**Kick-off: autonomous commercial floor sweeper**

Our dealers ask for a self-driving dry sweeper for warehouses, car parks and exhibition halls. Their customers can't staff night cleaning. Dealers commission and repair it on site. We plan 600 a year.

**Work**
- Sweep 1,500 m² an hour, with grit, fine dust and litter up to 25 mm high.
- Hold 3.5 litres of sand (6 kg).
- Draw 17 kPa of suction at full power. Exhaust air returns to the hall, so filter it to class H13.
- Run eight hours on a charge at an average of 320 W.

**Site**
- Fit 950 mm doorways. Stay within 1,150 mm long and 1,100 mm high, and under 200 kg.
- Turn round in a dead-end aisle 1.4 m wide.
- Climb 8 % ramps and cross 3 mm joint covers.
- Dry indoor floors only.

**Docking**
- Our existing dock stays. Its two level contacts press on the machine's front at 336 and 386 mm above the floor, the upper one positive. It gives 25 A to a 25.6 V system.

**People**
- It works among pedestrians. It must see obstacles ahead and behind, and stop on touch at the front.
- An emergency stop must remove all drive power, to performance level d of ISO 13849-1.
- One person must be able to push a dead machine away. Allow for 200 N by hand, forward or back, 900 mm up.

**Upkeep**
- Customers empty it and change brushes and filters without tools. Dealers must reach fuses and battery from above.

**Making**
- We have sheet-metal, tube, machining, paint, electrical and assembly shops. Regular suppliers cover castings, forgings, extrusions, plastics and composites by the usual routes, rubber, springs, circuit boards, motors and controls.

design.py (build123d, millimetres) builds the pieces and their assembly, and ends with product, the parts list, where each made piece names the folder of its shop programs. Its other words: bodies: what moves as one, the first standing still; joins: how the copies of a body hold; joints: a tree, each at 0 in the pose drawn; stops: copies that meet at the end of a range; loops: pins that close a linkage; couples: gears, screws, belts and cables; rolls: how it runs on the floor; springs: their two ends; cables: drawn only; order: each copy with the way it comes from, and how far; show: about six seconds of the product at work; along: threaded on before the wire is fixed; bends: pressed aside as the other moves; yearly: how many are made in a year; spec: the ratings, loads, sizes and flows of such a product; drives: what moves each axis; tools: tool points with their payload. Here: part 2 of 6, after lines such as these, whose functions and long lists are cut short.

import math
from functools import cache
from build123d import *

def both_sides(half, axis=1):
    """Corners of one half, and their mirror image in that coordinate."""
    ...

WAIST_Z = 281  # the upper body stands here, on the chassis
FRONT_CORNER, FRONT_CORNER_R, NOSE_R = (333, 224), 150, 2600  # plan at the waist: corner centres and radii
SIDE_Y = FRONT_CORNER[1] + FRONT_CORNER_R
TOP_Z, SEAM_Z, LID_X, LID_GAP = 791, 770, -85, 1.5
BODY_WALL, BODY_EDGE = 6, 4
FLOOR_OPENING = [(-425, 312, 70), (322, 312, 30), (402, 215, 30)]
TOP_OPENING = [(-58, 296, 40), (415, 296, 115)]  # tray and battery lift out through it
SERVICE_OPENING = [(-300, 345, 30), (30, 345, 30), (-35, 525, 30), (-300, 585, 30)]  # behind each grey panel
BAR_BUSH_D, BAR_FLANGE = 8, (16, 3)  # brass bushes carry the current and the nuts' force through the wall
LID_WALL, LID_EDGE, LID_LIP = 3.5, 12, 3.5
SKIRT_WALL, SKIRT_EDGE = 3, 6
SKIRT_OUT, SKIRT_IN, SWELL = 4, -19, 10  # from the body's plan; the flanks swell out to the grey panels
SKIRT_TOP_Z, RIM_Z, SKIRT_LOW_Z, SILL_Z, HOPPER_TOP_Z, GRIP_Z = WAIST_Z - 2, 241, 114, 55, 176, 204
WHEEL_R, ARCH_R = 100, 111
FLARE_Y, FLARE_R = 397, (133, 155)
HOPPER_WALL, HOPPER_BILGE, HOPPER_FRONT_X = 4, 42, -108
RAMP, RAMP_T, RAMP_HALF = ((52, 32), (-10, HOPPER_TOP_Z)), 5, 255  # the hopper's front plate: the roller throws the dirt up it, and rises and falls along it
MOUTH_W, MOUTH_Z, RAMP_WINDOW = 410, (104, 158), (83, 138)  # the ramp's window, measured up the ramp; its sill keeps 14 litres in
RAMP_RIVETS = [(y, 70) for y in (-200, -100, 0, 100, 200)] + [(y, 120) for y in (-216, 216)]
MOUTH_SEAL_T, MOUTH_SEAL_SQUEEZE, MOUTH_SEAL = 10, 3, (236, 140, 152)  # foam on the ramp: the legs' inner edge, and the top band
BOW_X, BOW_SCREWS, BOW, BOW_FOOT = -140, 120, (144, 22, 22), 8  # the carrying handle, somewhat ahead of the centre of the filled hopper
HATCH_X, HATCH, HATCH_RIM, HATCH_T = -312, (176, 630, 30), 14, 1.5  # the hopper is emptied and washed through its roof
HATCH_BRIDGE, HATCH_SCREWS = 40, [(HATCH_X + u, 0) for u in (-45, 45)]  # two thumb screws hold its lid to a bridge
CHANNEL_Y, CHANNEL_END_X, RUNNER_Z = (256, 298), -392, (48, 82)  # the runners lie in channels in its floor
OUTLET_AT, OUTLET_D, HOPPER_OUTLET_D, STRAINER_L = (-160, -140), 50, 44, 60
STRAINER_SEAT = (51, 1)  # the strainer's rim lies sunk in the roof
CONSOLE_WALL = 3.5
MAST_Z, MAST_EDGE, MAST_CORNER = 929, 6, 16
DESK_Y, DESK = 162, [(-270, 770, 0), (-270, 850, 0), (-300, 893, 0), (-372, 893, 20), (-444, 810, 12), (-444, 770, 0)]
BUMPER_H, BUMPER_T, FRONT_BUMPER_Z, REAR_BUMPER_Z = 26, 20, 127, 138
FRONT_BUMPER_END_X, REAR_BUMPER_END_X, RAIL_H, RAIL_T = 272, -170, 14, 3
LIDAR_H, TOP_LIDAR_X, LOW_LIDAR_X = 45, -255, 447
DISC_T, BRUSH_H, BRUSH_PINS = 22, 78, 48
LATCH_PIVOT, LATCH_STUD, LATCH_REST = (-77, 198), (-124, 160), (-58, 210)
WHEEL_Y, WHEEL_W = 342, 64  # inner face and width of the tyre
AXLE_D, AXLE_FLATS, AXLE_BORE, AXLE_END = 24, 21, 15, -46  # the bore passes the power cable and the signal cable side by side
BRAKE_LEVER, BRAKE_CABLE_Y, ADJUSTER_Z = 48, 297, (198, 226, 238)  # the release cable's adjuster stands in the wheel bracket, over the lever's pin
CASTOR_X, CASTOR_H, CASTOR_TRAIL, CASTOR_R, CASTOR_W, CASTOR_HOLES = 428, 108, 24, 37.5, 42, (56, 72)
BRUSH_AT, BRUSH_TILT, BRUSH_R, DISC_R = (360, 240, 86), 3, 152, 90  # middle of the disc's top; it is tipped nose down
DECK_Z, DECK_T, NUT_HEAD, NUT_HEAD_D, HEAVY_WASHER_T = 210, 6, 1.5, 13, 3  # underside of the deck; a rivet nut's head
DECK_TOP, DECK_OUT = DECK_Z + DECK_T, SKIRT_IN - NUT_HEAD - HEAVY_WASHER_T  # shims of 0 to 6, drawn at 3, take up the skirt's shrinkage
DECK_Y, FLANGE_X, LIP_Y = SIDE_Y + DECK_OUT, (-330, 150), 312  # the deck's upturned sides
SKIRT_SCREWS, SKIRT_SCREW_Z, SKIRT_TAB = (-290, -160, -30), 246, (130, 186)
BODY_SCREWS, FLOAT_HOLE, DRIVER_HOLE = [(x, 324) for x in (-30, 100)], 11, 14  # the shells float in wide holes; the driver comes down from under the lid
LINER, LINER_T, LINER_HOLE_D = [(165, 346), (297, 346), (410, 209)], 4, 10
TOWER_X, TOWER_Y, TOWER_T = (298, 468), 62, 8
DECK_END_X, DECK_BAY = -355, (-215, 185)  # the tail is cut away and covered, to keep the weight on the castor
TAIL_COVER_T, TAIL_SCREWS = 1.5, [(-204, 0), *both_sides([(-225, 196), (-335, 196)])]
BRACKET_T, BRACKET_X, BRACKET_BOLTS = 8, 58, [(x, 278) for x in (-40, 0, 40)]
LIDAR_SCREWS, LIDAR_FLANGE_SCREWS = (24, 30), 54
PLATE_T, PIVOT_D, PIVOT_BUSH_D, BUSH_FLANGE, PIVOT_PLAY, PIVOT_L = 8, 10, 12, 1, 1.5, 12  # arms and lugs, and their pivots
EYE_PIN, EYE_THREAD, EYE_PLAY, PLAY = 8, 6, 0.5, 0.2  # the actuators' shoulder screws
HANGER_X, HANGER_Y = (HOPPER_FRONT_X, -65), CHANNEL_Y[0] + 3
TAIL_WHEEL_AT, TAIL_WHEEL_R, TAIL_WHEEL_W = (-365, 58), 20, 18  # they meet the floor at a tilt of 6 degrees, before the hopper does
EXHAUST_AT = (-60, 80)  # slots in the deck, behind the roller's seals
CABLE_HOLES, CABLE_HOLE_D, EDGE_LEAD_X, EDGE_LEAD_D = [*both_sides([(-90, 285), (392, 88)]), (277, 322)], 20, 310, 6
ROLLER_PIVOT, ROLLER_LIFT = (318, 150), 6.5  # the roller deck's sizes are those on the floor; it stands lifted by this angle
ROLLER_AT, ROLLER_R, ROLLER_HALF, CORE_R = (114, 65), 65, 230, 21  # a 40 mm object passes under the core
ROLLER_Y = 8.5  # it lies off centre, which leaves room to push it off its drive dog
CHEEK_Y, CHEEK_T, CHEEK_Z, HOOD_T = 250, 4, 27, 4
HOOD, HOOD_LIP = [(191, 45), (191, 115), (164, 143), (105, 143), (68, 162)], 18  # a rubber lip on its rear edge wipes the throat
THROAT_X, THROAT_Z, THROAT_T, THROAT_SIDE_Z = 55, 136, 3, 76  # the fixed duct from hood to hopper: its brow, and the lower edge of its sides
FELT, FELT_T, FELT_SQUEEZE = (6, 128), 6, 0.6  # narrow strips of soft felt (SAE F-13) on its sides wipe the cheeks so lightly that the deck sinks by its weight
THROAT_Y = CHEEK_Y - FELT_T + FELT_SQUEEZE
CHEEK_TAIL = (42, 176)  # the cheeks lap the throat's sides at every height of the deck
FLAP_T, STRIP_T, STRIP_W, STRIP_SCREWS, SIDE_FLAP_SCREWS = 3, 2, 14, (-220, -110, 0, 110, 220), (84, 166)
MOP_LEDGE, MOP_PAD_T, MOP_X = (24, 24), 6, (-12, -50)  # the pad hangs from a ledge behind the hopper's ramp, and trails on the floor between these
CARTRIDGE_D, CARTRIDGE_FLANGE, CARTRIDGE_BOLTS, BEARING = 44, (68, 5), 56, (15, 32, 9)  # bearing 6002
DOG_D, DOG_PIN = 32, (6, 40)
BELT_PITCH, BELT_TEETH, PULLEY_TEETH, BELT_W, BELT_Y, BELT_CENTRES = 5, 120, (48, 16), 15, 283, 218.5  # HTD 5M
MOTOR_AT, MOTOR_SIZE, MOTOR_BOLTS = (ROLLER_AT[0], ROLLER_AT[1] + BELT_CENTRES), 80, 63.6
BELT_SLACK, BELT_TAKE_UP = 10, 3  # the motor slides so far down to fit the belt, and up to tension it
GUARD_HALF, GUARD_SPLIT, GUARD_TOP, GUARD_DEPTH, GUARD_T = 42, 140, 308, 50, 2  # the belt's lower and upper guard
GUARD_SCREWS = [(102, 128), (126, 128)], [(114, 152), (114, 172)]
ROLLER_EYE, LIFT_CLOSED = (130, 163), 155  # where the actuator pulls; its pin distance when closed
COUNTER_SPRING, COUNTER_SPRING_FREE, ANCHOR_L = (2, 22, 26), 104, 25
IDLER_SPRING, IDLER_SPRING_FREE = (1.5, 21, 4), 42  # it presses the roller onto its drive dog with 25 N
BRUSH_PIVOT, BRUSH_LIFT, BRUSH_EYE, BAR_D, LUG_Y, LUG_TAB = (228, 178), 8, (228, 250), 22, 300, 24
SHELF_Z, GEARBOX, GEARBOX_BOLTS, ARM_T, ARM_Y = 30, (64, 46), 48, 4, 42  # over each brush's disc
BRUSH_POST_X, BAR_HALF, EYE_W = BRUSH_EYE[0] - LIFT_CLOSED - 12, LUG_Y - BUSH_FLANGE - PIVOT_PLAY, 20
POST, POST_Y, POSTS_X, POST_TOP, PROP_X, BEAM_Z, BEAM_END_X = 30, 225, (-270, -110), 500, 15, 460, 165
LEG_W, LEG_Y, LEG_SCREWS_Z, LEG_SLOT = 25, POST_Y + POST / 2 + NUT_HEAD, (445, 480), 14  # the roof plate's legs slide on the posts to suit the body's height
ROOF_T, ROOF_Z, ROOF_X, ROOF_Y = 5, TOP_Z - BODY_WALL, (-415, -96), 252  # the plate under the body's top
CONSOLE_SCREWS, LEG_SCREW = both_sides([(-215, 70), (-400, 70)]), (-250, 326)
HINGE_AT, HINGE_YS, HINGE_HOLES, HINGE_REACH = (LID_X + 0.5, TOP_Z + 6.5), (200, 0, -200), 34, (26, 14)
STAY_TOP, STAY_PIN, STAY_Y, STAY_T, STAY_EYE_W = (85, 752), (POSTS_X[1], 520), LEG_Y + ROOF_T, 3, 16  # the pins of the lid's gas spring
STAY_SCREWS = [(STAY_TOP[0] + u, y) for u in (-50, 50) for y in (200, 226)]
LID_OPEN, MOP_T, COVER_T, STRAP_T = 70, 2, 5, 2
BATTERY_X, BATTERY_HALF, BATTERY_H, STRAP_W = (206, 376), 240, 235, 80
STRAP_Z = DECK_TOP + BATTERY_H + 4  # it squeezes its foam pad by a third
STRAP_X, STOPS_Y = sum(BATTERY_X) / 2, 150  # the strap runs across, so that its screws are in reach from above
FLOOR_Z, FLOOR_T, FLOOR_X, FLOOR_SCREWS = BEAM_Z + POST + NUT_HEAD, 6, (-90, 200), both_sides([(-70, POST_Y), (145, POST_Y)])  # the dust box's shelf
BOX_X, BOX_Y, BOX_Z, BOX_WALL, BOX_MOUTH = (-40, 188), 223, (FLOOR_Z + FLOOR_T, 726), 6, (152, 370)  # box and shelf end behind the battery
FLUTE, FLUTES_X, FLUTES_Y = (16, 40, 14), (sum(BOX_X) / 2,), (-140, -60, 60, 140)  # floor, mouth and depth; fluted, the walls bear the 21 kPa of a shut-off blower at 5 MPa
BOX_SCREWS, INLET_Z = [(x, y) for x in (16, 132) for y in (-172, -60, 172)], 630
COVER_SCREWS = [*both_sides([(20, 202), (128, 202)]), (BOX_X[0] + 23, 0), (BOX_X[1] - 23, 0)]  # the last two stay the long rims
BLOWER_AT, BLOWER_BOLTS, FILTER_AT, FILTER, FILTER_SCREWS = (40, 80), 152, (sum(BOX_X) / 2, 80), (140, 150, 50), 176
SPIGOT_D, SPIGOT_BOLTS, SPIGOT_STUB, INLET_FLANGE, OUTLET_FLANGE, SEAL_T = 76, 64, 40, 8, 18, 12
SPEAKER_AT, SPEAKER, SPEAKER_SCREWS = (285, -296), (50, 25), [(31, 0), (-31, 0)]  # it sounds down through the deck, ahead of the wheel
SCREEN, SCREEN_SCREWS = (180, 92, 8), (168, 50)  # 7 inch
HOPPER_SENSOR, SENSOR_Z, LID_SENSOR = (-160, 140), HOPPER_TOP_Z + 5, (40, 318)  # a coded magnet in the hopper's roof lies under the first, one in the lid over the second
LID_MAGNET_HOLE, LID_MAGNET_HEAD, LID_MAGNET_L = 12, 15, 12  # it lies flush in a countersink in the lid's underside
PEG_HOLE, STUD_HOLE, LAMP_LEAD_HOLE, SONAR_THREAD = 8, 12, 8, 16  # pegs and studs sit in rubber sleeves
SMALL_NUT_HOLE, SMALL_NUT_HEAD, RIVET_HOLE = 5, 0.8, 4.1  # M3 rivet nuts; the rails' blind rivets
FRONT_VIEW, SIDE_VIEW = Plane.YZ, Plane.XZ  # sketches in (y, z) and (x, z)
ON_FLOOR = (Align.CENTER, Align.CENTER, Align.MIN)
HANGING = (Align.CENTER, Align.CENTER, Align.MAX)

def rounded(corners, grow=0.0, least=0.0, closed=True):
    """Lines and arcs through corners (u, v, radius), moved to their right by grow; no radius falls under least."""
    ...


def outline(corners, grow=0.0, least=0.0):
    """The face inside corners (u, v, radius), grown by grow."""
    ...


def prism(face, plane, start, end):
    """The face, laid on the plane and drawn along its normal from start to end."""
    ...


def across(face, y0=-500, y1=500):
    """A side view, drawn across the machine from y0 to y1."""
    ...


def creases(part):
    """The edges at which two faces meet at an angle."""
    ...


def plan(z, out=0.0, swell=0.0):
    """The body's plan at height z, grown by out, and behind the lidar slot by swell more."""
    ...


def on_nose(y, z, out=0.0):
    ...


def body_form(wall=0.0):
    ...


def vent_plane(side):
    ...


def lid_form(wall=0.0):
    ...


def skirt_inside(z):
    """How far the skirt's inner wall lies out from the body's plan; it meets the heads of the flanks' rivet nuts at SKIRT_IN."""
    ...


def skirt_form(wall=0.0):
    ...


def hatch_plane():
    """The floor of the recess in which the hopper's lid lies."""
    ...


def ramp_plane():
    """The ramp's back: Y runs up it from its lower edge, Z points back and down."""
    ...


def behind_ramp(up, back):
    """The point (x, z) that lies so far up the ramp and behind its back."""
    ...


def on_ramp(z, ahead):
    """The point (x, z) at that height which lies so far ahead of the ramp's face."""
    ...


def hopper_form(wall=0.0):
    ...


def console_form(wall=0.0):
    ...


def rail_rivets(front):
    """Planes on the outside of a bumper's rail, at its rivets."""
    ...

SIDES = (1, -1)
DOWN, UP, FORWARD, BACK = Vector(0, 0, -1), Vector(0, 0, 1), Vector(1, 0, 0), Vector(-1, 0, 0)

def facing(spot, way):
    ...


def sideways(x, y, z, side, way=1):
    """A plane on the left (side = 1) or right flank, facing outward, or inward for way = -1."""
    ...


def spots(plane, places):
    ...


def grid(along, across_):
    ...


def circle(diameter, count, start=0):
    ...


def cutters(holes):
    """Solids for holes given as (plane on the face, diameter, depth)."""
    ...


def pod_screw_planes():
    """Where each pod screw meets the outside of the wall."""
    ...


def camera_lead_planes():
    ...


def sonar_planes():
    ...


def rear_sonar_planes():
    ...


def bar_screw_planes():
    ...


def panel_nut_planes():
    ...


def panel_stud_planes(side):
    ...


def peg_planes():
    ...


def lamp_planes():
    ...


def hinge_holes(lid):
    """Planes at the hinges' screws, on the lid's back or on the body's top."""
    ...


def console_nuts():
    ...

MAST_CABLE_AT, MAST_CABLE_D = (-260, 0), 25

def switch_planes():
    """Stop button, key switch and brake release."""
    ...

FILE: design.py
def body_holes():
    holes = [(p, 4, 8) for p in pod_screw_planes()] + [(p, 12, 9) for p in camera_lead_planes()]
    holes += [(p, SONAR_THREAD + 0.5, 8) for p in sonar_planes() + rear_sonar_planes()] + [(p, BAR_BUSH_D + 0.5, 8) for p in bar_screw_planes()] + [(p, 9, 8) for p in panel_nut_planes()]
    holes += [(p, LAMP_LEAD_HOLE, 8) for p in lamp_planes()] + [(p, 22.3, 8) for p in switch_planes()]
    holes += [(p, STUD_HOLE, 8) for side in SIDES for p in panel_stud_planes(side)] + [(p, PEG_HOLE, 10) for p in peg_planes()]
    holes += [(facing((x, y, WAIST_Z), DOWN), FLOAT_HOLE, 7) for x, y in both_sides(BODY_SCREWS)] + [(facing((x, y, SEAM_Z), UP), DRIVER_HOLE, 8) for x, y in both_sides(BODY_SCREWS)]
    holes += [(p, 7, 8) for p in hinge_holes(False)] + [(facing((x, y, TOP_Z), UP), 13.5, 7) for x, y in console_nuts()]
    return holes + [(facing((*MAST_CABLE_AT, TOP_Z), UP), MAST_CABLE_D, 8), (facing((*LID_SENSOR, SEAM_Z), UP), 12.5, 8)]


def make_body():
    with BuildPart() as body:
        add(body_form())
        add(body_form(BODY_WALL), mode=Mode.SUBTRACT)
        add(prism(outline(both_sides(FLOOR_OPENING)), Plane.XY, WAIST_Z - 1, WAIST_Z + 20), mode=Mode.SUBTRACT)
        add(prism(outline(both_sides(TOP_OPENING)), Plane.XY, 650, TOP_Z), mode=Mode.SUBTRACT)
        add(across(outline(SERVICE_OPENING)), mode=Mode.SUBTRACT)
        add(cutters(body_holes()), mode=Mode.SUBTRACT)
    return body.part


def stay_nut_planes():
    return [facing((x, y, SEAM_Z + LID_GAP), DOWN) for x, y in STAY_SCREWS]


def lid_magnet_plane():
    return facing((*LID_SENSOR, SEAM_Z + LID_GAP), DOWN)


def lid_holes():
    return [(p, 9, 5) for p in hinge_holes(True) + stay_nut_planes()] + [(vent_plane(side).offset(-2.5), 4, 5) for side in SIDES]


def skirt_nut_planes():
    """On the skirt's inner wall, facing inward."""
    planes = [sideways(x, SIDE_Y + SKIRT_IN, SKIRT_SCREW_Z, side, -1) for side in SIDES for x in SKIRT_SCREWS]
    for side in SIDES:
        y, z = side * SKIRT_TAB[0], SKIRT_TAB[1]
        x = on_nose(y, WAIST_Z, skirt_inside(z + NUT_HEAD_D / 2)).X
        planes.append(Plane((x, y, z), x_dir=(0, 0, 1), z_dir=Vector(x, y) * -1 + Vector(on_nose(0, WAIST_Z).X - NOSE_R, 0)))
    return planes


def latch_planes(at):
    return [sideways(at[0], FLARE_Y, at[1], side) for side in SIDES]


def rail_rivet_planes(front):
    return [Plane(p.origin + UP * (FRONT_BUMPER_Z if front else REAR_BUMPER_Z), z_dir=p.z_dir) for p in rail_rivets(front)]


def skirt_holes():
    holes = [(p, 9, 6) for p in skirt_nut_planes() + latch_planes(LATCH_PIVOT) + latch_planes(LATCH_REST)]
    return holes + [(p.offset(-RAIL_T), RIVET_HOLE, 6) for p in rail_rivet_planes(True)] + [(p, EDGE_LEAD_D, 27) for p in bumper_lead_planes()]


def bumper_lead_planes():
    """The lead of the front safety edge passes both walls of the skirt here."""
    return [sideways(EDGE_LEAD_X, SIDE_Y + SKIRT_OUT, FRONT_BUMPER_Z, 1)]


def roof_nut_planes():
    """The hopper's rivet nuts for its handle and for its lid."""
    return [facing((BOW_X + k * BOW_SCREWS / 2, 0, HOPPER_TOP_Z), UP) for k in SIDES] + [facing((x, y, hatch_plane().origin.Z), UP) for x, y in HATCH_SCREWS]


def ramp_rivet_planes():
    """On the ramp's face."""
    return [facing(p.origin, -p.z_dir) for p in spots(ramp_plane().offset(-RAMP_T), RAMP_RIVETS)]


def hopper_holes():
    holes = [(p, 9, 6) for p in latch_planes(LATCH_STUD) + roof_nut_planes()] + [(facing((*HOPPER_SENSOR, HOPPER_TOP_Z), UP), 12.5, 6)]
    return holes + [(p.offset(-RAIL_T), RIVET_HOLE, 6) for p in rail_rivet_planes(False)] + [(p.offset(-RAMP_T), RIVET_HOLE, 6) for p in ramp_rivet_planes()]


def hopper_mouth():
    return outline(both_sides([(MOUTH_W / 2, MOUTH_Z[0], 12), (MOUTH_W / 2, MOUTH_Z[1], 12)], 0))


def hatch_outline(inset):
    length, width, radius = HATCH
    return outline([(u, v, radius) for u, v in both_sides([(-length / 2, width / 2), (length / 2, width / 2)])], -inset)


def hatch_openings():
    """One to each side of the bridge."""
    u, v = HATCH[0] / 2 - HATCH_RIM, HATCH[1] / 2 - HATCH_RIM
    return [outline([(a, side * b, HATCH[2] - HATCH_RIM) for a, b in both_sides([(u, HATCH_BRIDGE / 2), (u, v)], 0)]) for side in SIDES]


def screen_plane():
    (xa, za, _), (xb, zb, _) = DESK[3:5]
    return Plane(((xa + xb) / 2, 0, (za + zb) / 2), x_dir=(0, -1, 0), z_dir=(zb - za, 0, xa - xb))


def lidar_screw_planes():
    return spots(Plane((TOP_LIDAR_X, 0, MAST_Z)), grid(LIDAR_FLANGE_SCREWS, LIDAR_FLANGE_SCREWS))


def screen_screw_planes():
    return spots(screen_plane(), grid(*SCREEN_SCREWS))


def console_holes():
    holes = [(facing((x, y, TOP_Z), DOWN), 9, 5) for x, y in console_nuts()] + [(facing((*MAST_CABLE_AT, TOP_Z), DOWN), MAST_CABLE_D, 5)]
    holes += [(p, SMALL_NUT_HOLE, 5) for p in lidar_screw_planes() + screen_screw_planes()]
    return holes + [(Plane((TOP_LIDAR_X, 0, MAST_Z)), 16, 5), (screen_plane(), 16, 5)]


def hollow(form, wall, holes, openings=()):
    with BuildPart() as shell:
        add(form())
        add(form(wall), mode=Mode.SUBTRACT)
        add([*cutters(holes), *openings], mode=Mode.SUBTRACT)
    return shell.part


def make_lid():
    r, rim = LID_MAGNET_HOLE / 2, LID_MAGNET_HEAD / 2
    seat = turned([(0, 1), (rim, 1), (rim, 0), (r, r - rim), (r, -LID_WALL - 1), (0, -LID_WALL - 1)])
    return hollow(lid_form, LID_WALL, lid_holes(), [Location(lid_magnet_plane()) * seat])


def make_skirt():
    return hollow(skirt_form, SKIRT_WALL, skirt_holes())


def make_console():
    return hollow(console_form, CONSOLE_WALL, console_holes())


def make_hopper():
    outlet = cutters([(facing((*OUTLET_AT, HOPPER_TOP_Z), UP), *size) for size in ((HOPPER_OUTLET_D, 8), STRAINER_SEAT)])
    hatches = [prism(opening, hatch_plane(), -HOPPER_WALL - 2, 2) for opening in hatch_openings()]
    mouth = prism(hopper_mouth(), FRONT_VIEW, on_ramp(MOUTH_Z[1], -RAMP_T - HOPPER_WALL - 2)[0], RAMP[0][0])
    return hollow(hopper_form, HOPPER_WALL, hopper_holes(), [*outlet, *hatches, mouth])


def make_hopper_lid():
    """It lies in its recess, flush with the heads of the two rivet nuts."""
    with BuildPart() as lid:
        with BuildSketch():
            add(hatch_outline(3))
            holes_at([(x - HATCH_X, y) for x, y in HATCH_SCREWS], NUT_HEAD_D + 1)
        extrude(amount=HATCH_T)
    return lid.part


def make_hopper_handle():
    """A bridge handle along X, screwed down through its feet."""
    length, width, height = BOW
    with BuildPart() as handle:
        add(across(outline(both_sides([(length / 2, 0, 0), (length / 2, height, 10)], 0)), -width / 2, width / 2))
        add(across(outline(both_sides([(BOW_SCREWS / 2 - 12, -1, 0), (BOW_SCREWS / 2 - 15, height - 10, 6)], 0))), mode=Mode.SUBTRACT)
        with Locations(*[(k * BOW_SCREWS / 2, 0, height) for k in SIDES]):
            CounterBoreHole(3.3, 6, height - BOW_FOOT)
    return handle.part


def box_plan():
    """Fluted all round, except where the inlet's flange stiffens the wall."""
    (x0, x1), (floor, mouth, depth) = BOX_X, FLUTE
    flute = [(-mouth / 2, 0, 12), (-floor / 2, depth, 6), (floor / 2, depth, 6), (mouth / 2, 0, 12)]
    right = [(x + u, v - BOX_Y, r) for x in FLUTES_X for u, v, r in flute]
    front = [(x1 - v, y + u, r) for y in FLUTES_Y for u, v, r in flute]
    rear = [(x0 + v, y + u, r) for y in FLUTES_Y if y != OUTLET_AT[1] for u, v, r in flute]
    return [(x0, -BOX_Y, 25), *right, (x1, -BOX_Y, 25), *front, (x1, BOX_Y, 25), *((x, -y, r) for x, y, r in right[::-1]), (x0, BOX_Y, 25), *rear[::-1]]


@cache
def box_form(wall=0.0):
    """The dust box."""
    with BuildPart() as form:
        add(prism(outline(box_plan(), -wall), Plane.XY, BOX_Z[0] + wall, BOX_Z[1] - wall))
        fillet(creases(form.part), 10 - wall)
    return form.part


def box_mouth(grow=0.0, least=0.0):
    middle, (length, width) = sum(BOX_X) / 2, BOX_MOUTH
    return outline(both_sides([(middle - length / 2, width / 2, 15), (middle + length / 2, width / 2, 15)]), grow, least)


def inlet_plane():
    return Plane((BOX_X[0], OUTLET_AT[1], INLET_Z), x_dir=(0, 0, 1), z_dir=BACK)


def inlet_screw_planes():
    return spots(inlet_plane(), circle(SPIGOT_BOLTS, 3))


def filter_screws():
    return [(FILTER_AT[0], FILTER_AT[1] + k * FILTER_SCREWS / 2) for k in SIDES]


def box_holes():
    holes = [(facing((x, y, BOX_Z[0]), DOWN), 6.6, 8) for x, y in BOX_SCREWS + filter_screws()] + [(facing((x, y, BOX_Z[1]), UP), 9, 8) for x, y in COVER_SCREWS]
    holes += [(p, 4.5, 8) for p in inlet_screw_planes()]
    return holes + [(inlet_plane(), OUTLET_D, 8), (facing((*BLOWER_AT, BOX_Z[0]), DOWN), OUTLET_D, 8)]


def make_dust_box():
    return hollow(box_form, BOX_WALL, box_holes(), [prism(box_mouth(), Plane.XY, BOX_Z[1] - 9, BOX_Z[1] + 1)])


# ---------------------------------------------------------------- bought units that show
def turned(profile):
    """A body of revolution about Z from its (radius, z, corner radius) profile."""
    return Solid.revolve(SIDE_VIEW * outline(profile), 360, Axis.Z)


def make_lidar(flange):
    """2D lidar on a square foot; the upper one has a flange."""
    with BuildPart() as lidar:
        with BuildSketch():
            RectangleRounded(46, 46, 6)
        extrude(amount=12)
        add(turned([(0, 12), (23, 12), (23, 28, 1), (21.5, 30), (21, LIDAR_H, 4), (0, LIDAR_H)]))
        if flange:
            with BuildSketch():
                RectangleRounded(64, 64, 3)
            extrude(amount=3)
            with GridLocations(LIDAR_FLANGE_SCREWS, LIDAR_FLANGE_SCREWS, 2, 2):
                Cylinder(1.7, 6, mode=Mode.SUBTRACT)
        else:
            with GridLocations(*LIDAR_SCREWS, 2, 2):
                Cylinder(1.5, 7, align=ON_FLOOR, mode=Mode.SUBTRACT)
    return lidar.part


def make_hub_stator():
    """Fixed half of the hub motor, Z outward from the tyre's inner face: hollow shaft with flats, brake, two bearings and the wound stack."""
    r, bore = AXLE_D / 2, AXLE_BORE / 2
    with BuildPart() as stator:
        add(turned([(bore, AXLE_END), (r - 0.7, AXLE_END), (r, AXLE_END + 0.7), (r, -12), (24, -12), (24, -1), (12.5, -1), (12.5, 1), (26, 1), (26, 15), (56, 15), (56, 19), (70, 19), (70, 51), (20, 51), (20, 56), (23.5, 56), (23.5, 70), (bore, 70)]))
        with Locations((0, 0, 35)), PolarLocations(63, 18):
            Box(16, 7, 32, mode=Mode.SUBTRACT)
        with Locations(*[(k * (AXLE_FLATS / 2 + 5), 0, -12) for k in SIDES]):
            Box(10, 30, 40, align=HANGING, mode=Mode.SUBTRACT)
        add(block((-BRAKE_LEVER - 6, -20), (-6, 6), (-10, -3)))
        with Locations((-BRAKE_LEVER, 0, -10)):  # its pin reaches in past the bracket, and takes the cable's eye
            Cylinder(4, WHEEL_Y - BRAKE_CABLE_Y - 6, align=HANGING)
    return stator.part


def make_hub_rotor():
    """Turning half of the hub motor: magnet ring and both covers, with the raised cap."""
    with BuildPart() as rotor:
        add(turned([(26.04, 0), (88, 0), (88, WHEEL_W + 3, 2), (78, WHEEL_W + 3), (76, WHEEL_W + 7, 2), (43, WHEEL_W + 7), (33, WHEEL_W + 20, 2), (0, WHEEL_W + 20), (0, 72), (23.54, 72), (23.54, 70.2), (23.54, 58), (71, 58), (71, 12), (26.04, 12)]))
        with Locations((0, 0, WHEEL_W + 3)), PolarLocations(82.5, 8, 22.5):
            Cylinder(3.5, 1, align=HANGING, mode=Mode.SUBTRACT)
    return rotor.part


def make_tyre():
    return turned([(88, 0), (WHEEL_R, 0, 8), (WHEEL_R, WHEEL_W, 8), (88, WHEEL_W)])


def make_castor_plate():
    """Top plate and upper race of the castor; z = 0 is its face."""
    with BuildPart() as plate:
        with BuildSketch():
            RectangleRounded(80, 96, 10)
            with GridLocations(*CASTOR_HOLES, 2, 2):
                Circle(4.5, mode=Mode.SUBTRACT)
        extrude(amount=-4)
        add(turned([(0, -4), (28, -4), (28, -19.8), (8, -19.8), (8, -24.2), (14, -24.2), (14, -27), (0, -27)]))
    return plate.part


def make_castor_fork():
    axle = (-CASTOR_TRAIL, CASTOR_R - CASTOR_H)
    cheek = outline([(30, -20), (30, -36, 6), (-2, -48, 25), (axle[0] + 8, axle[1] - 13, 10), (axle[0] - 13, axle[1] - 10, 10), (-38, -20, 6)])
    with BuildPart() as fork:
        with BuildSketch(Plane.XY.offset(-20)):
            add(outline(both_sides([(-38, 27, 5), (33, 27, 26)])))
        extrude(amount=-80)
        add(across(cheek), mode=Mode.INTERSECT)
        add(prism(outline(both_sides([(-50, 23.5), (26, 23.5, 22)])), Plane.XY, -120, -24), mode=Mode.SUBTRACT)
        Cylinder(8.05, 60, mode=Mode.SUBTRACT)
        with Locations((axle[0], 0, axle[1])):
            Cylinder(5, 56, rotation=(90, 0, 0))
            with Locations((0, 29, 0), (0, -29, 0)):
                Cylinder(8, 4, rotation=(90, 0, 0))
    return fork.part


def make_castor_wheel():
    half = CASTOR_W / 2
    return turned(both_sides([(5.05, 23.3), (14, 23.3), (14, half - 3), (26, half - 3), (28, half), (CASTOR_R, half, 6)]))


def make_brush_disc():
    """Disc of a side brush, z = 0 at its top, with a pilot bore and three holes for the drive pins."""
    with BuildPart() as disc:
        add(turned([(4.3, 0), (DISC_R - 4, 0, 6), (DISC_R, -14, 2), (DISC_R - 8, -DISC_T), (56, -DISC_T), (54, -10), (4.3, -10)]))
        Cylinder(10.1, 4, align=HANGING, mode=Mode.SUBTRACT)
        with PolarLocations(BRUSH_PINS / 2, 3):
            Cylinder(3.2, 8, align=HANGING, mode=Mode.SUBTRACT)
    return disc.part

def make_bristles():
    """Two rings of flared tufts under the disc."""
    with BuildPart() as bristles:
        add(turned([(58, -DISC_T), (DISC_R - 8, -DISC_T), (DISC_R - 2, -DISC_T - 5), (62, -DISC_T - 5)]))
        tufts = []
        for count, root, tip, width in ((72, (74, -24, 81, -24), (BRUSH_R - 9, -BRUSH_H + 2, BRUSH_R, -BRUSH_H + 13), 9), (36, (62, -24, 70, -24), (118, -BRUSH_H, 132, -BRUSH_H), 15)):
            ends = [Wire.make_polygon([(r0, -w / 2, z0), (r0, w / 2, z0), (r1, 0, z1)]) for (r0, z0, r1, z1), w in ((root, 6), (tip, width))]
            tufts += [Solid.make_loft(ends, True).rotate(Axis.Z, 360 * k / count) for k in range(count)]
        add(tufts)
    return bristles.part


# ---------------------------------------------------------------- chassis: cut, bent and welded steel
def bent(line, t, inside=1.0):
    """The section of a sheet t thick that is bent along line, at an inside radius of so many thicknesses."""
    corners = [(u, v, (inside + 0.5) * t) for u, v in line]
    a, b = rounded(corners, t / 2, closed=False), rounded(corners, -t / 2, closed=False)
    ends = [Edge.make_line(p, q) for p, q in ((a.edges()[0] @ 0, b.edges()[0] @ 0), (a.edges()[-1] @ 1, b.edges()[-1] @ 1))]
    return Face(Wire([*a.edges(), *b.edges(), *ends]))


def holes_at(places, d):
    """Round holes in the open sketch."""
    with Locations(*places):
        Circle(d / 2, mode=Mode.SUBTRACT)


def block(xs, ys, zs):
    return Solid.make_box(xs[1] - xs[0], ys[1] - ys[0], zs[1] - zs[0], Plane((xs[0], ys[0], zs[0])))


def swung(spot, pivot, degrees):
    """A point (x, z), turned about Y through the pivot."""
    p = Vector(spot[0] - pivot[0], 0, spot[1] - pivot[1]).rotate(Axis.Y, degrees)
    return pivot[0] + p.X, pivot[1] + p.Z


def lifted(spot):
    """Where a point of the roller deck stands when the deck is up."""
    return swung(spot, ROLLER_PIVOT, ROLLER_LIFT)


ROLLER_ARM_Y = TOWER_Y + BUSH_FLANGE + PIVOT_PLAY
ROLLER_LIFT_Y = -(ROLLER_ARM_Y + PLATE_T + EYE_W / 2)
ROLLER_LIFT_TOP = (round(lifted(ROLLER_EYE)[0]), round(lifted(ROLLER_EYE)[1]) + LIFT_CLOSED + 2)
BRUSH_LIFT_Y = -(BRUSH_AT[1] + ARM_Y - EYE_W / 2)
SPRING_Y = ROLLER_ARM_Y - ANCHOR_L / 2
ADJUSTERS = both_sides([(-BRAKE_LEVER, BRAKE_CABLE_Y)])
STRAP_SCREWS = both_sides([(STRAP_X + u, BATTERY_HALF + 18) for u in (-25, 25)])


def tail_cut(bay_x, bay_y, end_x):
    """What lies behind end_x, with a bay between the rear posts."""
    return outline(both_sides([(bay_x, bay_y, 12), (end_x, bay_y, 4), (end_x, 400, 0), (-500, 400, 0)]))


def make_tail_cover():
    with BuildPart() as cover:
        with BuildSketch():
            add(Face(plan(WAIST_Z, DECK_OUT)))
            add(tail_cut(DECK_BAY[0] + 20, DECK_BAY[1] + 20, DECK_END_X + 5), mode=Mode.INTERSECT)
            holes_at(TAIL_SCREWS, 4.5)
        extrude(amount=TAIL_COVER_T)
    return cover.part


def make_deck():
    y, top = DECK_Y - DECK_T / 2, WAIST_Z - DECK_T / 2
    with BuildPart() as deck:
        with BuildSketch(Plane.XY.offset(DECK_Z)):
            add(Face(plan(WAIST_Z, DECK_OUT)))
            with Locations(*both_sides([(sum(FLANGE_X) / 2, DECK_Y)])):
                RectangleRounded(FLANGE_X[1] - FLANGE_X[0] + 12, 28, 2, mode=Mode.SUBTRACT)  # bend reliefs
            add(tail_cut(*DECK_BAY, DECK_END_X), mode=Mode.SUBTRACT)
        extrude(amount=DECK_T)
        add(prism(bent(both_sides([(LIP_Y, top), (y, top), (y, DECK_Z + DECK_T / 2)], 0), DECK_T), FRONT_VIEW, *FLANGE_X))
        with BuildSketch(Plane.XY.offset(DECK_Z)):
            add(outline([(62, 243, 8), (188, 243, 8), (188, 310, 8), (62, 310, 8)]))  # belt and motor plate
            with Locations((ROLLER_LIFT_TOP[0] - 20, ROLLER_LIFT_Y)):
                RectangleRounded(80, 40, 8)
            with Locations((ROLLER_LIFT_TOP[0] - 1, SPRING_Y)):
                RectangleRounded(34, 28, 8)  # counter spring
            with Locations((BRUSH_EYE[0] - 3, BRUSH_LIFT_Y - 12)):
                RectangleRounded(56, 14, 4)
            with Locations(*both_sides([(BRUSH_PIVOT[0], LUG_Y + PLATE_T / 2)])):
                Rectangle(LUG_TAB + 2 * PLAY, PLATE_T + 2 * PLAY)  # the lugs' tabs
            with Locations(EXHAUST_AT), GridLocations(30, 0, 4, 1):
                SlotOverall(110, 14, rotation=90)  # exhaust air
            for places, d in ((CABLE_HOLES, CABLE_HOLE_D), (both_sides(BRACKET_BOLTS), 9), (STRAP_SCREWS, 6), ([OUTLET_AT], OUTLET_D + 0.5), ([HOPPER_SENSOR], 12.5), (ADJUSTERS, 7),
                              (around(SPEAKER_AT, SPEAKER_SCREWS) + TAIL_SCREWS, 4), (around(SPEAKER_AT, [(0, 0), *circle(30, 6)]), 9)):
                with Locations(*places):
                    Circle(d / 2)
            with Locations(OUTLET_AT), PolarLocations(SPIGOT_BOLTS / 2, 3):
                Circle(2.25)
            with Locations((LOW_LIDAR_X, 0)), GridLocations(*LIDAR_SCREWS, 2, 2):
                Circle(1.7)
        extrude(amount=DECK_T, mode=Mode.SUBTRACT)
        add(cutters([(p.offset(SKIRT_IN - DECK_OUT + DECK_T), FLOAT_HOLE, DECK_T + 1) for p in skirt_nut_planes()[:-2]]), mode=Mode.SUBTRACT)
        add(cutters([(facing((x, y, WAIST_Z), UP), 6, DECK_T + 1) for x, y in both_sides(BODY_SCREWS)]), mode=Mode.SUBTRACT)
    return deck.part


def liner_hole():
    """For the lower lidar's cable."""
    return facing((LINER[-1][0] + LINER_T / 2, 0, DECK_TOP + 9), FORWARD)


def make_slot_liner():
    with BuildPart() as liner:
        add(prism(bent(both_sides(LINER), LINER_T), Plane.XY, DECK_TOP, WAIST_Z))
        add(cutters([(liner_hole(), LINER_HOLE_D, LINER_T + 1)]), mode=Mode.SUBTRACT)
    return liner.part


def make_castor_tower():
    y, z = TOWER_Y - TOWER_T / 2, CASTOR_H + TOWER_T / 2
    with BuildPart() as tower:
        add(prism(bent(both_sides([(y, DECK_Z), (y, z)], 0), TOWER_T, 1.5), FRONT_VIEW, *TOWER_X))
        with BuildSketch(Plane.XY.offset(CASTOR_H)):
            with Locations((CASTOR_X, 0)), GridLocations(*CASTOR_HOLES, 2, 2):
                Circle(4)
            with Locations((TOWER_X[1], 0)):
                RectangleRounded(84, 44, 6)  # lets the driver reach the lidar's screws
        extrude(amount=TOWER_T, mode=Mode.SUBTRACT)
        with BuildSketch(SIDE_VIEW), Locations(ROLLER_PIVOT):
            Circle(4)
        extrude(amount=TOWER_Y, both=True, mode=Mode.SUBTRACT)
    return tower.part


def make_wheel_bracket():
    """The left one; turned about Z it is the right one. The slot takes the flats of the motor's 24 mm shaft; the rear M6 hole takes the brake cable's adjuster."""
    y, z = WHEEL_Y - 12 - BRACKET_T / 2, DECK_Z - BRACKET_T / 2
    with BuildPart() as bracket:
        add(prism(bent([(258, z), (y, z), (y, 60)], BRACKET_T, 1.5), FRONT_VIEW, -BRACKET_X, BRACKET_X))
        with BuildSketch(SIDE_VIEW):
            add(outline(both_sides([(BRACKET_X, DECK_Z + 1, 0), (BRACKET_X, 160, 30), (28, 68, 22)], 0)))
            with BuildSketch(mode=Mode.PRIVATE) as shaft:
                Circle(AXLE_D / 2 + 0.15)
                Rectangle(AXLE_FLATS + 0.3, 30, mode=Mode.INTERSECT)
            add(shaft.sketch.moved(Pos(0, WHEEL_R)), mode=Mode.SUBTRACT)
        extrude(amount=-WHEEL_Y, mode=Mode.INTERSECT)
        add(cutters([(facing((x, y, DECK_Z), UP), 8, BRACKET_T + 1) for x, y in BRACKET_BOLTS]), mode=Mode.SUBTRACT)
        add(cutters([(facing((k * BRAKE_LEVER, BRAKE_CABLE_Y, DECK_Z), UP), 6, BRACKET_T + 1) for k in SIDES]), mode=Mode.SUBTRACT)
    return bracket.part


def plate(corners, t, holes=()):
    """A flat piece on z = 0, from its corners and its holes (places, diameter)."""
    with BuildPart() as piece:
        with BuildSketch():
            add(outline(corners))
            for places, d in holes:
                holes_at(places, d)
        extrude(amount=t)
    return piece.part


def make_skirt_tab():
    """Its screw hole is at the origin, and X points up to the deck."""
    rise = DECK_Z - SKIRT_TAB[1]
    return plate(both_sides([(-14, 20, 6), (rise, 20, 0)]), DECK_T, [([(0, 0)], FLOAT_HOLE)])


def make_pivot_lug():
    """Its tab sets it in a slot of the deck for welding."""
    rise = DECK_Z - BRUSH_PIVOT[1]
    return plate(both_sides([(LUG_TAB / 2, rise + DECK_T - 1, 1), (LUG_TAB / 2, rise, 0), (26, rise, 0), (14, -15, 12)], 0), PLATE_T, [([(0, 0)], PIVOT_BUSH_D)])


def make_roller_lift_post():
    x, z = ROLLER_LIFT_TOP
    return plate([(x + 25, DECK_TOP, 0), (x + 47, DECK_TOP, 0), (x + 47, z + 16, 20), (x - 12, z + 16, 10), (x - 12, z - 9, 5), (x + 25, z - 9, 5)], PLATE_T, [([(x, z)], EYE_THREAD)])


def make_brush_lift_post():
    x, z = BRUSH_POST_X, BRUSH_EYE[1]
    return plate([(x - 10, DECK_TOP, 0), (x + 32, DECK_TOP, 0), (x + 32, DECK_TOP + 8, 3), (x + 10, DECK_TOP + 10, 4), (x + 10, z + 10, 8), (x - 10, z + 10, 8)], PLATE_T, [([(x, z)], EYE_THREAD)])


HANGER_HOLE = (sum(HANGER_X) / 2, (RUNNER_Z[1] + DECK_Z) / 2)  # with the wheel's hole, it holds the hanger down for chamfering


def make_hopper_hanger():
    """Its leg stops the hopper; its runner carries and guides it, and ends in a wheel that keeps the robot from tipping back."""
    (rear, front), (low, high), end = HANGER_X, RUNNER_Z, TAIL_WHEEL_AT[0] - 15
    corners = [(rear, DECK_Z, 0), (front, DECK_Z, 0), (front, low, 25), (end, low, 8), (end, high - 10, 5), (end + 30, high, 20), (rear, high, 4)]
    return plate(corners, PLATE_T, [([TAIL_WHEEL_AT], 8), ([HANGER_HOLE], 6.6)])


def make_tail_wheel_stud():
    """Its collar stands on z = 0."""
    end = TAIL_WHEEL_W + 2.2
    return socketed([(0, -PLATE_T), (3.4, -PLATE_T), (4, 0.6 - PLATE_T), (4, 0), (7, 0), (7, 2), (5, 2), (5, end), (7, end), (7, end + 2), (0, end + 2)], 5, end + 2, 4)


def make_tail_wheel():
    return turned([(5.05, 2.1), (TAIL_WHEEL_R, 2.1, 3), (TAIL_WHEEL_R, TAIL_WHEEL_W + 2.1, 3), (5.05, TAIL_WHEEL_W + 2.1)])


BEAM_X, TUBE_WALL = POSTS_X[1] + POST / 2, 2
TUBES = {  # size, length, and holes (z, diameter, side); those that take no rivet nut vent the tube for welding
    "Post": (POST, POST_TOP - DECK_TOP, [(z - DECK_TOP, 9, FORWARD) for z in LEG_SCREWS_Z]),
    "Prop tube": (POST, BEAM_Z - DECK_TOP, [(40, 5, FORWARD)]),
    "Beam": (POST, BEAM_END_X - BEAM_X, [(x - BEAM_X, 9, FORWARD) for x in sorted({x for x, _ in FLOOR_SCREWS})]),
}


def tube_holes(name):
    size, _, holes = TUBES[name]
    return [(facing(side * size / 2 + UP * z, side), d, TUBE_WALL + 3) for z, d, side in holes]


def make_tube(name):
    """Square tube along Z."""
    size, length, holes = TUBES[name]
    with BuildPart() as tube:
        with BuildSketch():
            RectangleRounded(size, size, 1.5 * TUBE_WALL)
            RectangleRounded(size - 2 * TUBE_WALL, size - 2 * TUBE_WALL, TUBE_WALL / 2, mode=Mode.SUBTRACT)
        extrude(amount=length)
        if holes:
            add(cutters(tube_holes(name)), mode=Mode.SUBTRACT)
    return tube.part


PIN_D, PIN_EYE_D, WAVE_H = 10, 10.3, 0.8  # the bushes that the hooks turn on; a wave washer's working height


STAY_SHUT, STAY_OPEN = (math.dist(STAY_PIN, top) for top in (STAY_TOP, swung(STAY_TOP, HINGE_AT, -LID_OPEN)))
GAS_TUBE_L, GAS_GLAND = 210, 8


def gas_spring_part(profile):
    """Its eye lies along Y at the origin."""
    with BuildPart() as piece:
        Cylinder(7.5, STAY_EYE_W - 2 * EYE_PLAY, rotation=(90, 0, 0))
        add(turned(profile))
        Cylinder(PIN_HOLE / 2, 30, rotation=(90, 0, 0), mode=Mode.SUBTRACT)
    return piece.part


def make_gas_spring():
    gland = GAS_TUBE_L - GAS_GLAND
    return gas_spring_part([(0, 5), (4, 5), (4, 16), (7.5, 16, 2), (7.5, GAS_TUBE_L, 1), (3.05, GAS_TUBE_L), (3.05, gland), (6.05, gland), (6.05, 30), (0, 30)])


def make_gas_spring_rod():
    """Its piston meets the gland when the lid is open."""
    piston = round(STAY_OPEN - GAS_TUBE_L + GAS_GLAND, 1) + 0.1
    return gas_spring_part([(0, 5), (4.5, 5), (4.5, 18), (3, 18), (3, piston), (6, piston), (6, piston + 8), (0, piston + 8)])


def make_stay_bracket():
    (x, z), top, y = STAY_TOP, SEAM_Z + LID_GAP - NUT_HEAD, STAY_Y - STAY_T / 2
    with BuildPart() as bracket:
        add(prism(bent([(STAY_SCREWS[0][1] - 11, top - STAY_T / 2), (y, top - STAY_T / 2), (y, z - 11)], STAY_T), FRONT_VIEW, STAY_SCREWS[0][0] - 11, STAY_SCREWS[-1][0] + 11))
        add(cutters([(facing((u, v, top), UP), 6.6, STAY_T + 1) for u, v in STAY_SCREWS] + [(sideways(x, STAY_Y, z, 1), 6.2, STAY_T + 1)]), mode=Mode.SUBTRACT)
    return bracket.part


def make_roof_plate():
    """A light frame under the body's top that carries console and hinges."""
    windows = [[(-388, -50, 10), (-232, -50, 10), (-232, 50, 10), (-388, 50, 10)], both_sides([(-198, 72, 10), (-130, 72, 10)])]
    windows += [[(x, side * y, 12) for x, y in ((-375, 94), (-130, 94), (-130, 222), (-276, 222))] for side in SIDES]
    with BuildPart() as roof:
        with BuildSketch():
            add(outline(both_sides([(ROOF_X[0], 90, 20), (POSTS_X[0] - 20, ROOF_Y, 8), (ROOF_X[1], ROOF_Y, 5)])))
            add([outline(window) for window in windows], mode=Mode.SUBTRACT)
            holes_at(CONSOLE_SCREWS, 7)
            holes_at([(p.origin.X, p.origin.Y) for p in hinge_holes(False)], 5)
        extrude(amount=ROOF_T)
    return roof.part


def make_roof_leg():
    """Slotted for the screws in its post; the front left one takes the gas spring's pin."""
    with BuildPart() as leg:
        with BuildSketch():
            add(outline(both_sides([(LEG_W / 2, ROOF_Z - ROOF_T, 0), (LEG_W / 2, LEG_SCREWS_Z[0] - 20, 8)], 0)))
            with Locations(*[(0, z) for z in LEG_SCREWS_Z]):
                SlotCenterToCenter(LEG_SLOT, 7, rotation=90, mode=Mode.SUBTRACT)
            holes_at([(0, STAY_PIN[1])], EYE_THREAD)
        extrude(amount=ROOF_T)
    return leg.part


def strap_line():
    low, high = DECK_TOP + STRAP_T / 2, STRAP_Z + STRAP_T / 2
    return both_sides([(BATTERY_HALF + 28, low), (BATTERY_HALF + 1.5, low), (BATTERY_HALF + 1.5, high)], 0)


def make_battery_strap():
    with BuildPart() as strap:
        add(prism(bent(strap_line(), STRAP_T), FRONT_VIEW, STRAP_X - STRAP_W / 2, STRAP_X + STRAP_W / 2))
        add(cutters([(facing((x, y, DECK_TOP + STRAP_T), UP), 7, STRAP_T + 1) for x, y in STRAP_SCREWS]), mode=Mode.SUBTRACT)
    return strap.part


def make_battery_pad():
    return plate(both_sides([(STRAP_X + k * STRAP_W / 2, BATTERY_HALF - 10, 4) for k in SIDES]), 6)


def make_battery_stop():
    return plate(both_sides([(25, 0, 0), (25, 25, 6)], 0), DECK_T)


HOOK_HALF = 11


def make_latch_hook():
    """Its pivot is at the origin, and the hopper's stud lies along X; the notch leaves 1.8 each way for the shells' sizes."""
    reach, half, floor = math.dist(LATCH_PIVOT, LATCH_STUD), PIN_D / 2 + 1.8, -PIN_D / 2
    notch = [(reach - half - 2, HOOK_HALF, 2), (reach - half, floor, 5), (reach + half, floor, 5), (reach + half, 9, 2)]
    corners = [(-12, -HOOK_HALF, 9), (-12, HOOK_HALF, 9), *notch, (reach + 14, 9, 3), (reach + 14, -14, 6), (reach - 25, -14, 20), (reach - 35, -HOOK_HALF, 20)]
    return plate(corners, STAY_T, [([(0, 0)], PIN_EYE_D)])


PIN_BUSH_L = 5.3
PIN_BUSH_PROFILE = [(3.25, 0), (PIN_D / 2 - 0.02, 0), (PIN_D / 2 - 0.02, STAY_T + WAVE_H), (8, STAY_T + WAVE_H), (8, PIN_BUSH_L), (3.25, PIN_BUSH_L)]


def make_pin_bush():
    return turned(PIN_BUSH_PROFILE)


# ---------------------------------------------------------------- roller deck, drawn on the floor
# Ramp, rear flap and mop come out with the hopper, which opens the roller's chamber from behind. The roller is changed without tools, from behind a wheel:
# pushed 14 mm against the sprung idler cone, its left end leaves the drive dog, and it swings out to the rear. It goes in cone first.
def hood_plane():
    """The hood's front: Y runs up it from its lower edge."""
    return Plane((HOOD[0][0] + HOOD_T / 2, 0, HOOD[0][1]), x_dir=(0, 1, 0), z_dir=FORWARD)


def hood_tail_plane():
    """The top of the hood's tail: Y runs forward from its rear edge."""
    (xa, za), (xb, zb) = HOOD[-2:]
    return Plane((xb, 0, zb), x_dir=(0, -1, 0), z_dir=(zb - za, 0, xa - xb)).offset(HOOD_T / 2)


STRIP_RISE, SIDE_STRIP_Z = 10, CHEEK_Z + 8
STRIP_SPOTS = [(y, STRIP_RISE) for y in STRIP_SCREWS]
SIDE_STRIP_SPOTS = [(x, SIDE_STRIP_Z) for x in SIDE_FLAP_SCREWS]


def make_roller_hood():
    with BuildPart() as hood:
        add(across(bent(HOOD, HOOD_T), -CHEEK_Y, CHEEK_Y))
        add(cutters([(p, 4, HOOD_T) for plane in (hood_plane(), hood_tail_plane()) for p in spots(plane, STRIP_SPOTS)]), mode=Mode.SUBTRACT)
    return hood.part


def make_ramp():
    """Y runs up its face, which lies on z = 0; it is riveted to the hopper's tongue on a bead of sealant."""
    with BuildPart() as ramp:
        with BuildSketch():
            add(outline(both_sides([(RAMP_HALF, 0, 4), (RAMP_HALF, math.dist(*RAMP), 4)], 0)))
            add(outline(both_sides([(MOUTH_W / 2, up, 12) for up in RAMP_WINDOW], 0)), mode=Mode.SUBTRACT)
            holes_at(STRIP_SPOTS, 4)
            holes_at(RAMP_RIVETS, RIVET_HOLE)
        extrude(amount=RAMP_T)
    return ramp.part


def make_mouth_seal():
    """Foam over the ramp's window and down both its sides; it meets the throat's edges in the last 3 mm of the hopper's travel."""
    inner, low, high = MOUTH_SEAL
    return plate([(-inner, 0, 2), (-inner, low, 4), (inner, low, 4), (inner, 0, 2), (RAMP_HALF, 0, 2), (RAMP_HALF, high, 4), (-RAMP_HALF, high, 4), (-RAMP_HALF, 0, 2)], MOUTH_SEAL_T)


def make_throat_roof():
    """The hood's lip slides on its upright brow; its slope turns the dirt into the hopper's mouth, 41 mm over the sill; its flange lies flat on the mouth's seal."""
    back = MOUTH_SEAL_SQUEEZE - MOUTH_SEAL_T - RAMP_T - THROAT_T / 2
    flange = [behind_ramp(up, back) for up in (MOUTH_SEAL[1] + 2, MOUTH_SEAL[2] + 10)]
    return across(bent([(THROAT_X, DECK_Z), (THROAT_X, THROAT_Z), *flange], THROAT_T), THROAT_T - THROAT_Y, THROAT_Y - THROAT_T)


def make_throat_side():
    front, ahead = THROAT_X + THROAT_T / 2, MOUTH_SEAL_T - MOUTH_SEAL_SQUEEZE
    return plate([(*on_ramp(THROAT_SIDE_Z, ahead), 2), (front, THROAT_SIDE_Z, 2), (front, DECK_Z, 0), (*on_ramp(DECK_Z, ahead), 2)], THROAT_T)


def make_cheek_felt():
    width, height = FELT
    return plate(both_sides([(0, height / 2, 2), (-width, height / 2, 2)]), FELT_T)


def make_hood_lip():
    return plate(both_sides([(CHEEK_Y, -HOOD_LIP, 2), (CHEEK_Y, STRIP_RISE + 8, 2)], 0), FLAP_T, [(STRIP_SPOTS, 4.5)])


def make_cheek(motor):
    """Its lower edge rises in front, like a skid; its rear edge runs along the mouth's seal."""
    (x, z), (mx, mz), (rear, peak) = ROLLER_AT, MOTOR_AT, CHEEK_TAIL
    front, roof, heel = HOOD[0][0] + HOOD_T / 2, HOOD[2][1] + 4, on_ramp(CHEEK_Z, MOUTH_SEAL_T + 0.5)
    knee = CHEEK_Z + (heel[0] - rear) * (RAMP[1][1] - RAMP[0][1]) / (RAMP[0][0] - RAMP[1][0])
    top = [(mx + 48, roof, 10), (mx + 48, mz + 48, 12), (mx - 43, mz + 48, 12), (mx - 43, peak, 10)] if motor else [(HOOD[2][0] + 2, roof, 6), (HOOD[3][0] + 4, roof, 10), (HOOD[4][0], peak, 10)]
    corners = [(*heel, 2), (front - 18, CHEEK_Z, 20), (front, CHEEK_Z + 13, 4), (front, HOOD[1][1] + 4, 6), *top, (rear, peak, 4), (rear, knee, 10)]
    with BuildPart() as cheek:
        with BuildSketch():
            add(outline(corners))
            holes_at([ROLLER_AT], CARTRIDGE_D + 0.3)
            holes_at([(x + u, z + v) for u, v in circle(CARTRIDGE_BOLTS, 3, 90)] + SIDE_STRIP_SPOTS, 4)
            if motor:  # slots, to fit and tension the belt
                holes_at(sum(GUARD_SCREWS, []), 4)
                with Locations((mx, mz + (BELT_TAKE_UP - BELT_SLACK) / 2)):
                    SlotCenterToCenter(BELT_SLACK + BELT_TAKE_UP, 40, rotation=90, mode=Mode.SUBTRACT)
                    with GridLocations(MOTOR_BOLTS, MOTOR_BOLTS, 2, 2):
                        SlotCenterToCenter(BELT_SLACK + BELT_TAKE_UP, 5.5, rotation=90, mode=Mode.SUBTRACT)
        extrude(amount=CHEEK_T)
    return cheek.part


GUARD_Y = CHEEK_Y + CHEEK_T + GUARD_DEPTH


def make_belt_guard(upper):
    """A pan over one pulley; the two meet below the middle of the belt."""
    (x, z), half, y, rim, relief = ROLLER_AT, GUARD_HALF, GUARD_Y + GUARD_T / 2, GUARD_Y - GUARD_DEPTH + 9, 1.5 * GUARD_T + 0.5
    way, shut = (1, GUARD_TOP) if upper else (-1, z - half)
    rear, front, mouth = x - half, x + half, GUARD_SPLIT + way / 2
    with BuildPart() as guard:
        add(prism(bent([(rear, rim), (rear, y), (front, y), (front, rim)], GUARD_T), Plane.XY, *sorted((shut - way * relief, mouth))))
        add(prism(bent([(y, mouth), (y, shut), (rim, shut)], GUARD_T), FRONT_VIEW, rear + relief, front - relief))
        add(cutters([(sideways(u, GUARD_Y + GUARD_T, v, 1), 4.5, GUARD_T + 1) for u, v in GUARD_SCREWS[upper]]), mode=Mode.SUBTRACT)
    return guard.part


def make_roller_arm():
    (px, pz), front, roof = ROLLER_PIVOT, HOOD[0][0] + HOOD_T / 2, HOOD[2][1] + HOOD_T / 2
    corners = [(front, 80, 0), (front, HOOD[1][1] + 0.85, 0), (HOOD[2][0] + 0.85, roof, 0), (114, roof, 0), (114, 176, 10), (156, 176, 15), (203, 136, 20), (245, 134, 30), (px + 10, pz + 21, 15), (px + 22, pz - 13, 15)]
    return plate(corners, PLATE_T, [([ROLLER_PIVOT], PIVOT_BUSH_D), ([ROLLER_EYE], EYE_THREAD)])


def make_front_flap():
    """Slit, so that a 40 mm object passes under it."""
    drop = HOOD[0][1] - 4
    with BuildPart() as flap:
        with BuildSketch():
            add(outline(both_sides([(CHEEK_Y, -drop, 2), (CHEEK_Y, STRIP_RISE + 8, 2)], 0)))
            holes_at(STRIP_SPOTS, 4.5)
            with Locations((0, -drop)), GridLocations(55, 0, 8, 1):
                SlotOverall(2 * drop, 3, rotation=90, mode=Mode.SUBTRACT)
        extrude(amount=FLAP_T)
    return flap.part


def make_rear_flap():
    return plate(both_sides([(CHEEK_Y - 1, -30, 2), (CHEEK_Y - 1, STRIP_RISE + 8, 2)], 0), FLAP_T, [(STRIP_SPOTS, 4.5)])


def make_side_flap():
    return plate([(77, 3, 2), (186, 3, 2), (186, SIDE_STRIP_Z + 7, 2), (68, SIDE_STRIP_Z + 7, 2), (68, CHEEK_Z - 3, 4)], FLAP_T, [(SIDE_STRIP_SPOTS, 4.5)])


def make_clamp_strip(long):
    places = STRIP_SPOTS if long else SIDE_STRIP_SPOTS
    (u0, v), u1 = places[0], places[-1][0]
    return plate([(u0 - 15, v - STRIP_W / 2, 3), (u1 + 15, v - STRIP_W / 2, 3), (u1 + 15, v + STRIP_W / 2, 3), (u0 - 15, v + STRIP_W / 2, 3)], STRIP_T, [(places, 4.5)])


def make_mop_holder():
    """An angle that clamps the rear flap; the pad clings under its ledge."""
    (up, back), mid = MOP_LEDGE, MOP_T / 2
    with BuildPart() as holder:
        add(prism(bent([(2, mid), (up, mid), (up, back + mid)], MOP_T), FRONT_VIEW, 1 - CHEEK_Y, CHEEK_Y - 1))
        add(cutters([(p, 4.5, MOP_T) for p in spots(Plane.XY.offset(MOP_T), STRIP_SPOTS)]), mode=Mode.SUBTRACT)
    return holder.part


def make_mop_pad():
    """As it trails on the floor; it is peeled off for carpet."""
    up = MOP_LEDGE[0] - (MOP_T + MOP_PAD_T) / 2
    line = [behind_ramp(up, FLAP_T + MOP_T + 3), behind_ramp(up, FLAP_T + MOP_LEDGE[1] + 6), *((x, MOP_PAD_T / 2) for x in MOP_X)]
    return across(bent(line, MOP_PAD_T, 2.5), 5 - CHEEK_Y, CHEEK_Y - 5)


# Along the roller's axis, z = 0 lies on the cheek's outer face, and +Z points outward.
BEARINGS_Z = (-6, 12)
CLIP_W, PULLEY_Z = 1.1, BELT_Y - CHEEK_Y - CHEEK_T
DOG_Z, CUSHION_T = (-28, -12.5), 4.5  # a foam ring, squeezed by a third, keeps threads and grit out of the drive dog
CONE_Z, CONE_FLANGE, CONE_NOSE, CONE_SEAT = ROLLER_HALF - ROLLER_Y - CHEEK_Y - CHEEK_T, 3, 20, 7  # the idler cone's shoulder, and the seat of its spring, deep in the roller's end
CONE_CLIP_Z = CONE_Z - CONE_NOSE - 2  # its circlip keeps it on the stub while the roller is out


def cartridge_profile():
    bore, (low, high), (flange, t) = BEARING[1] / 2, BEARINGS_Z, CARTRIDGE_FLANGE
    return [(14, -9), (CARTRIDGE_D / 2 - 0.5, -9), (CARTRIDGE_D / 2, -8.5), (CARTRIDGE_D / 2, 0), (flange / 2, 0), (flange / 2, t), (19.5, t), (19.5, high + 4), (bore + 0.5, high + 4), (bore, high + 3.5),
            (bore, high + 1.3), (16.85, high + 1.3), (16.85, high), (bore, high), (bore, low), (14, low)]


def make_bearing_cartridge():
    with BuildPart() as cartridge:
        add(turned(cartridge_profile()))
        with PolarLocations(CARTRIDGE_BOLTS / 2, 3, 90):
            Cylinder(2.25, 2 * CARTRIDGE_FLANGE[1], mode=Mode.SUBTRACT)
    return cartridge.part


def stub_profile(drive):
    seat, (low, high) = BEARING[0] / 2, BEARINGS_Z
    end = PULLEY_Z + 18.5 if drive else high + 4
    r, tip = (DOG_D / 2, DOG_Z[0]) if drive else (seat, CONE_CLIP_Z - 3)
    lead_in = 1.5 if drive else 0.5
    groove = [] if drive else [(r, CONE_CLIP_Z - CLIP_W), (7.15, CONE_CLIP_Z - CLIP_W), (7.15, CONE_CLIP_Z), (r, CONE_CLIP_Z)]
    return [(0, tip), (r - lead_in, tip), (r, tip + lead_in), *groove, (r, DOG_Z[1]), (19, DOG_Z[1]), (19, -9.6), (9.5, -9.6), (9.5, low), (seat, low), (seat, high),
            (7.15, high), (7.15, high + CLIP_W), (seat, high + CLIP_W), (seat, end - 0.5), (seat - 0.5, end), (0, end)]


DOG_PIN_Z, STUB_FLAT = -20, (PULLEY_Z + 9, 1)

def make_stub_shaft(drive):
    """Carries one end of the roller. The driving one has a cross pin, and a flat for the pulley's set screw; on the other slides the cone."""
    with BuildPart() as shaft:
        add(turned(stub_profile(drive)))
        if drive:
            with Locations((0, 0, DOG_PIN_Z)):
                Cylinder(DOG_PIN[0] / 2, 2 * DOG_D, rotation=(0, 90, 0), mode=Mode.SUBTRACT)
            add(block((BEARING[0] / 2 - STUB_FLAT[1], 10), (-10, 10), (STUB_FLAT[0], PULLEY_Z + 21)), mode=Mode.SUBTRACT)
    return shaft.part


def cone_profile():
    """z = 0 lies on its shoulder; the short seat and the taper let the roller swing off it."""
    bore, pocket = BEARING[0] / 2 + 0.1, IDLER_SPRING[1] / 2 + 1
    return [(bore, -CONE_NOSE), (10, -CONE_NOSE), (DOG_D / 2, -4), (DOG_D / 2, 0), (CORE_R, 0), (CORE_R, CONE_FLANGE), (pocket, CONE_FLANGE), (pocket, -CONE_SEAT), (bore, -CONE_SEAT)]


def make_idler_cone():
    return turned(cone_profile())


def make_coil_spring(size, length):
    """As fitted."""
    wire, outside, _ = size
    return ring(outside - 2 * wire, outside, length)


def make_counter_spring():
    """The anchors pass through its eyes."""
    with BuildPart() as spring:
        add(make_coil_spring(COUNTER_SPRING, COUNTER_SPRING_L))
        with Locations((0, 0, HOOK_REACH), (0, 0, COUNTER_SPRING_L - HOOK_REACH)):
            Cylinder(EYE_PIN / 2, 2 * COUNTER_SPRING[1], rotation=(90, 0, 0), mode=Mode.SUBTRACT)
    return spring.part


def make_roller_cushion():
    return ring(DOG_D, 2 * CORE_R, CUSHION_T)


# ---------------------------------------------------------------- side brush lift
def brush_frame(side):
    return Location((BRUSH_AT[0], side * BRUSH_AT[1], BRUSH_AT[2]), (0, BRUSH_TILT, 0))


def over_disc(spot):
    """A point (x, z) of the machine, as seen from the tipped disc."""
    p = (Vector(spot[0], 0, spot[1]) - Vector(BRUSH_AT[0], 0, BRUSH_AT[2])).rotate(Axis.Y, -BRUSH_TILT)
    return p.X, p.Z
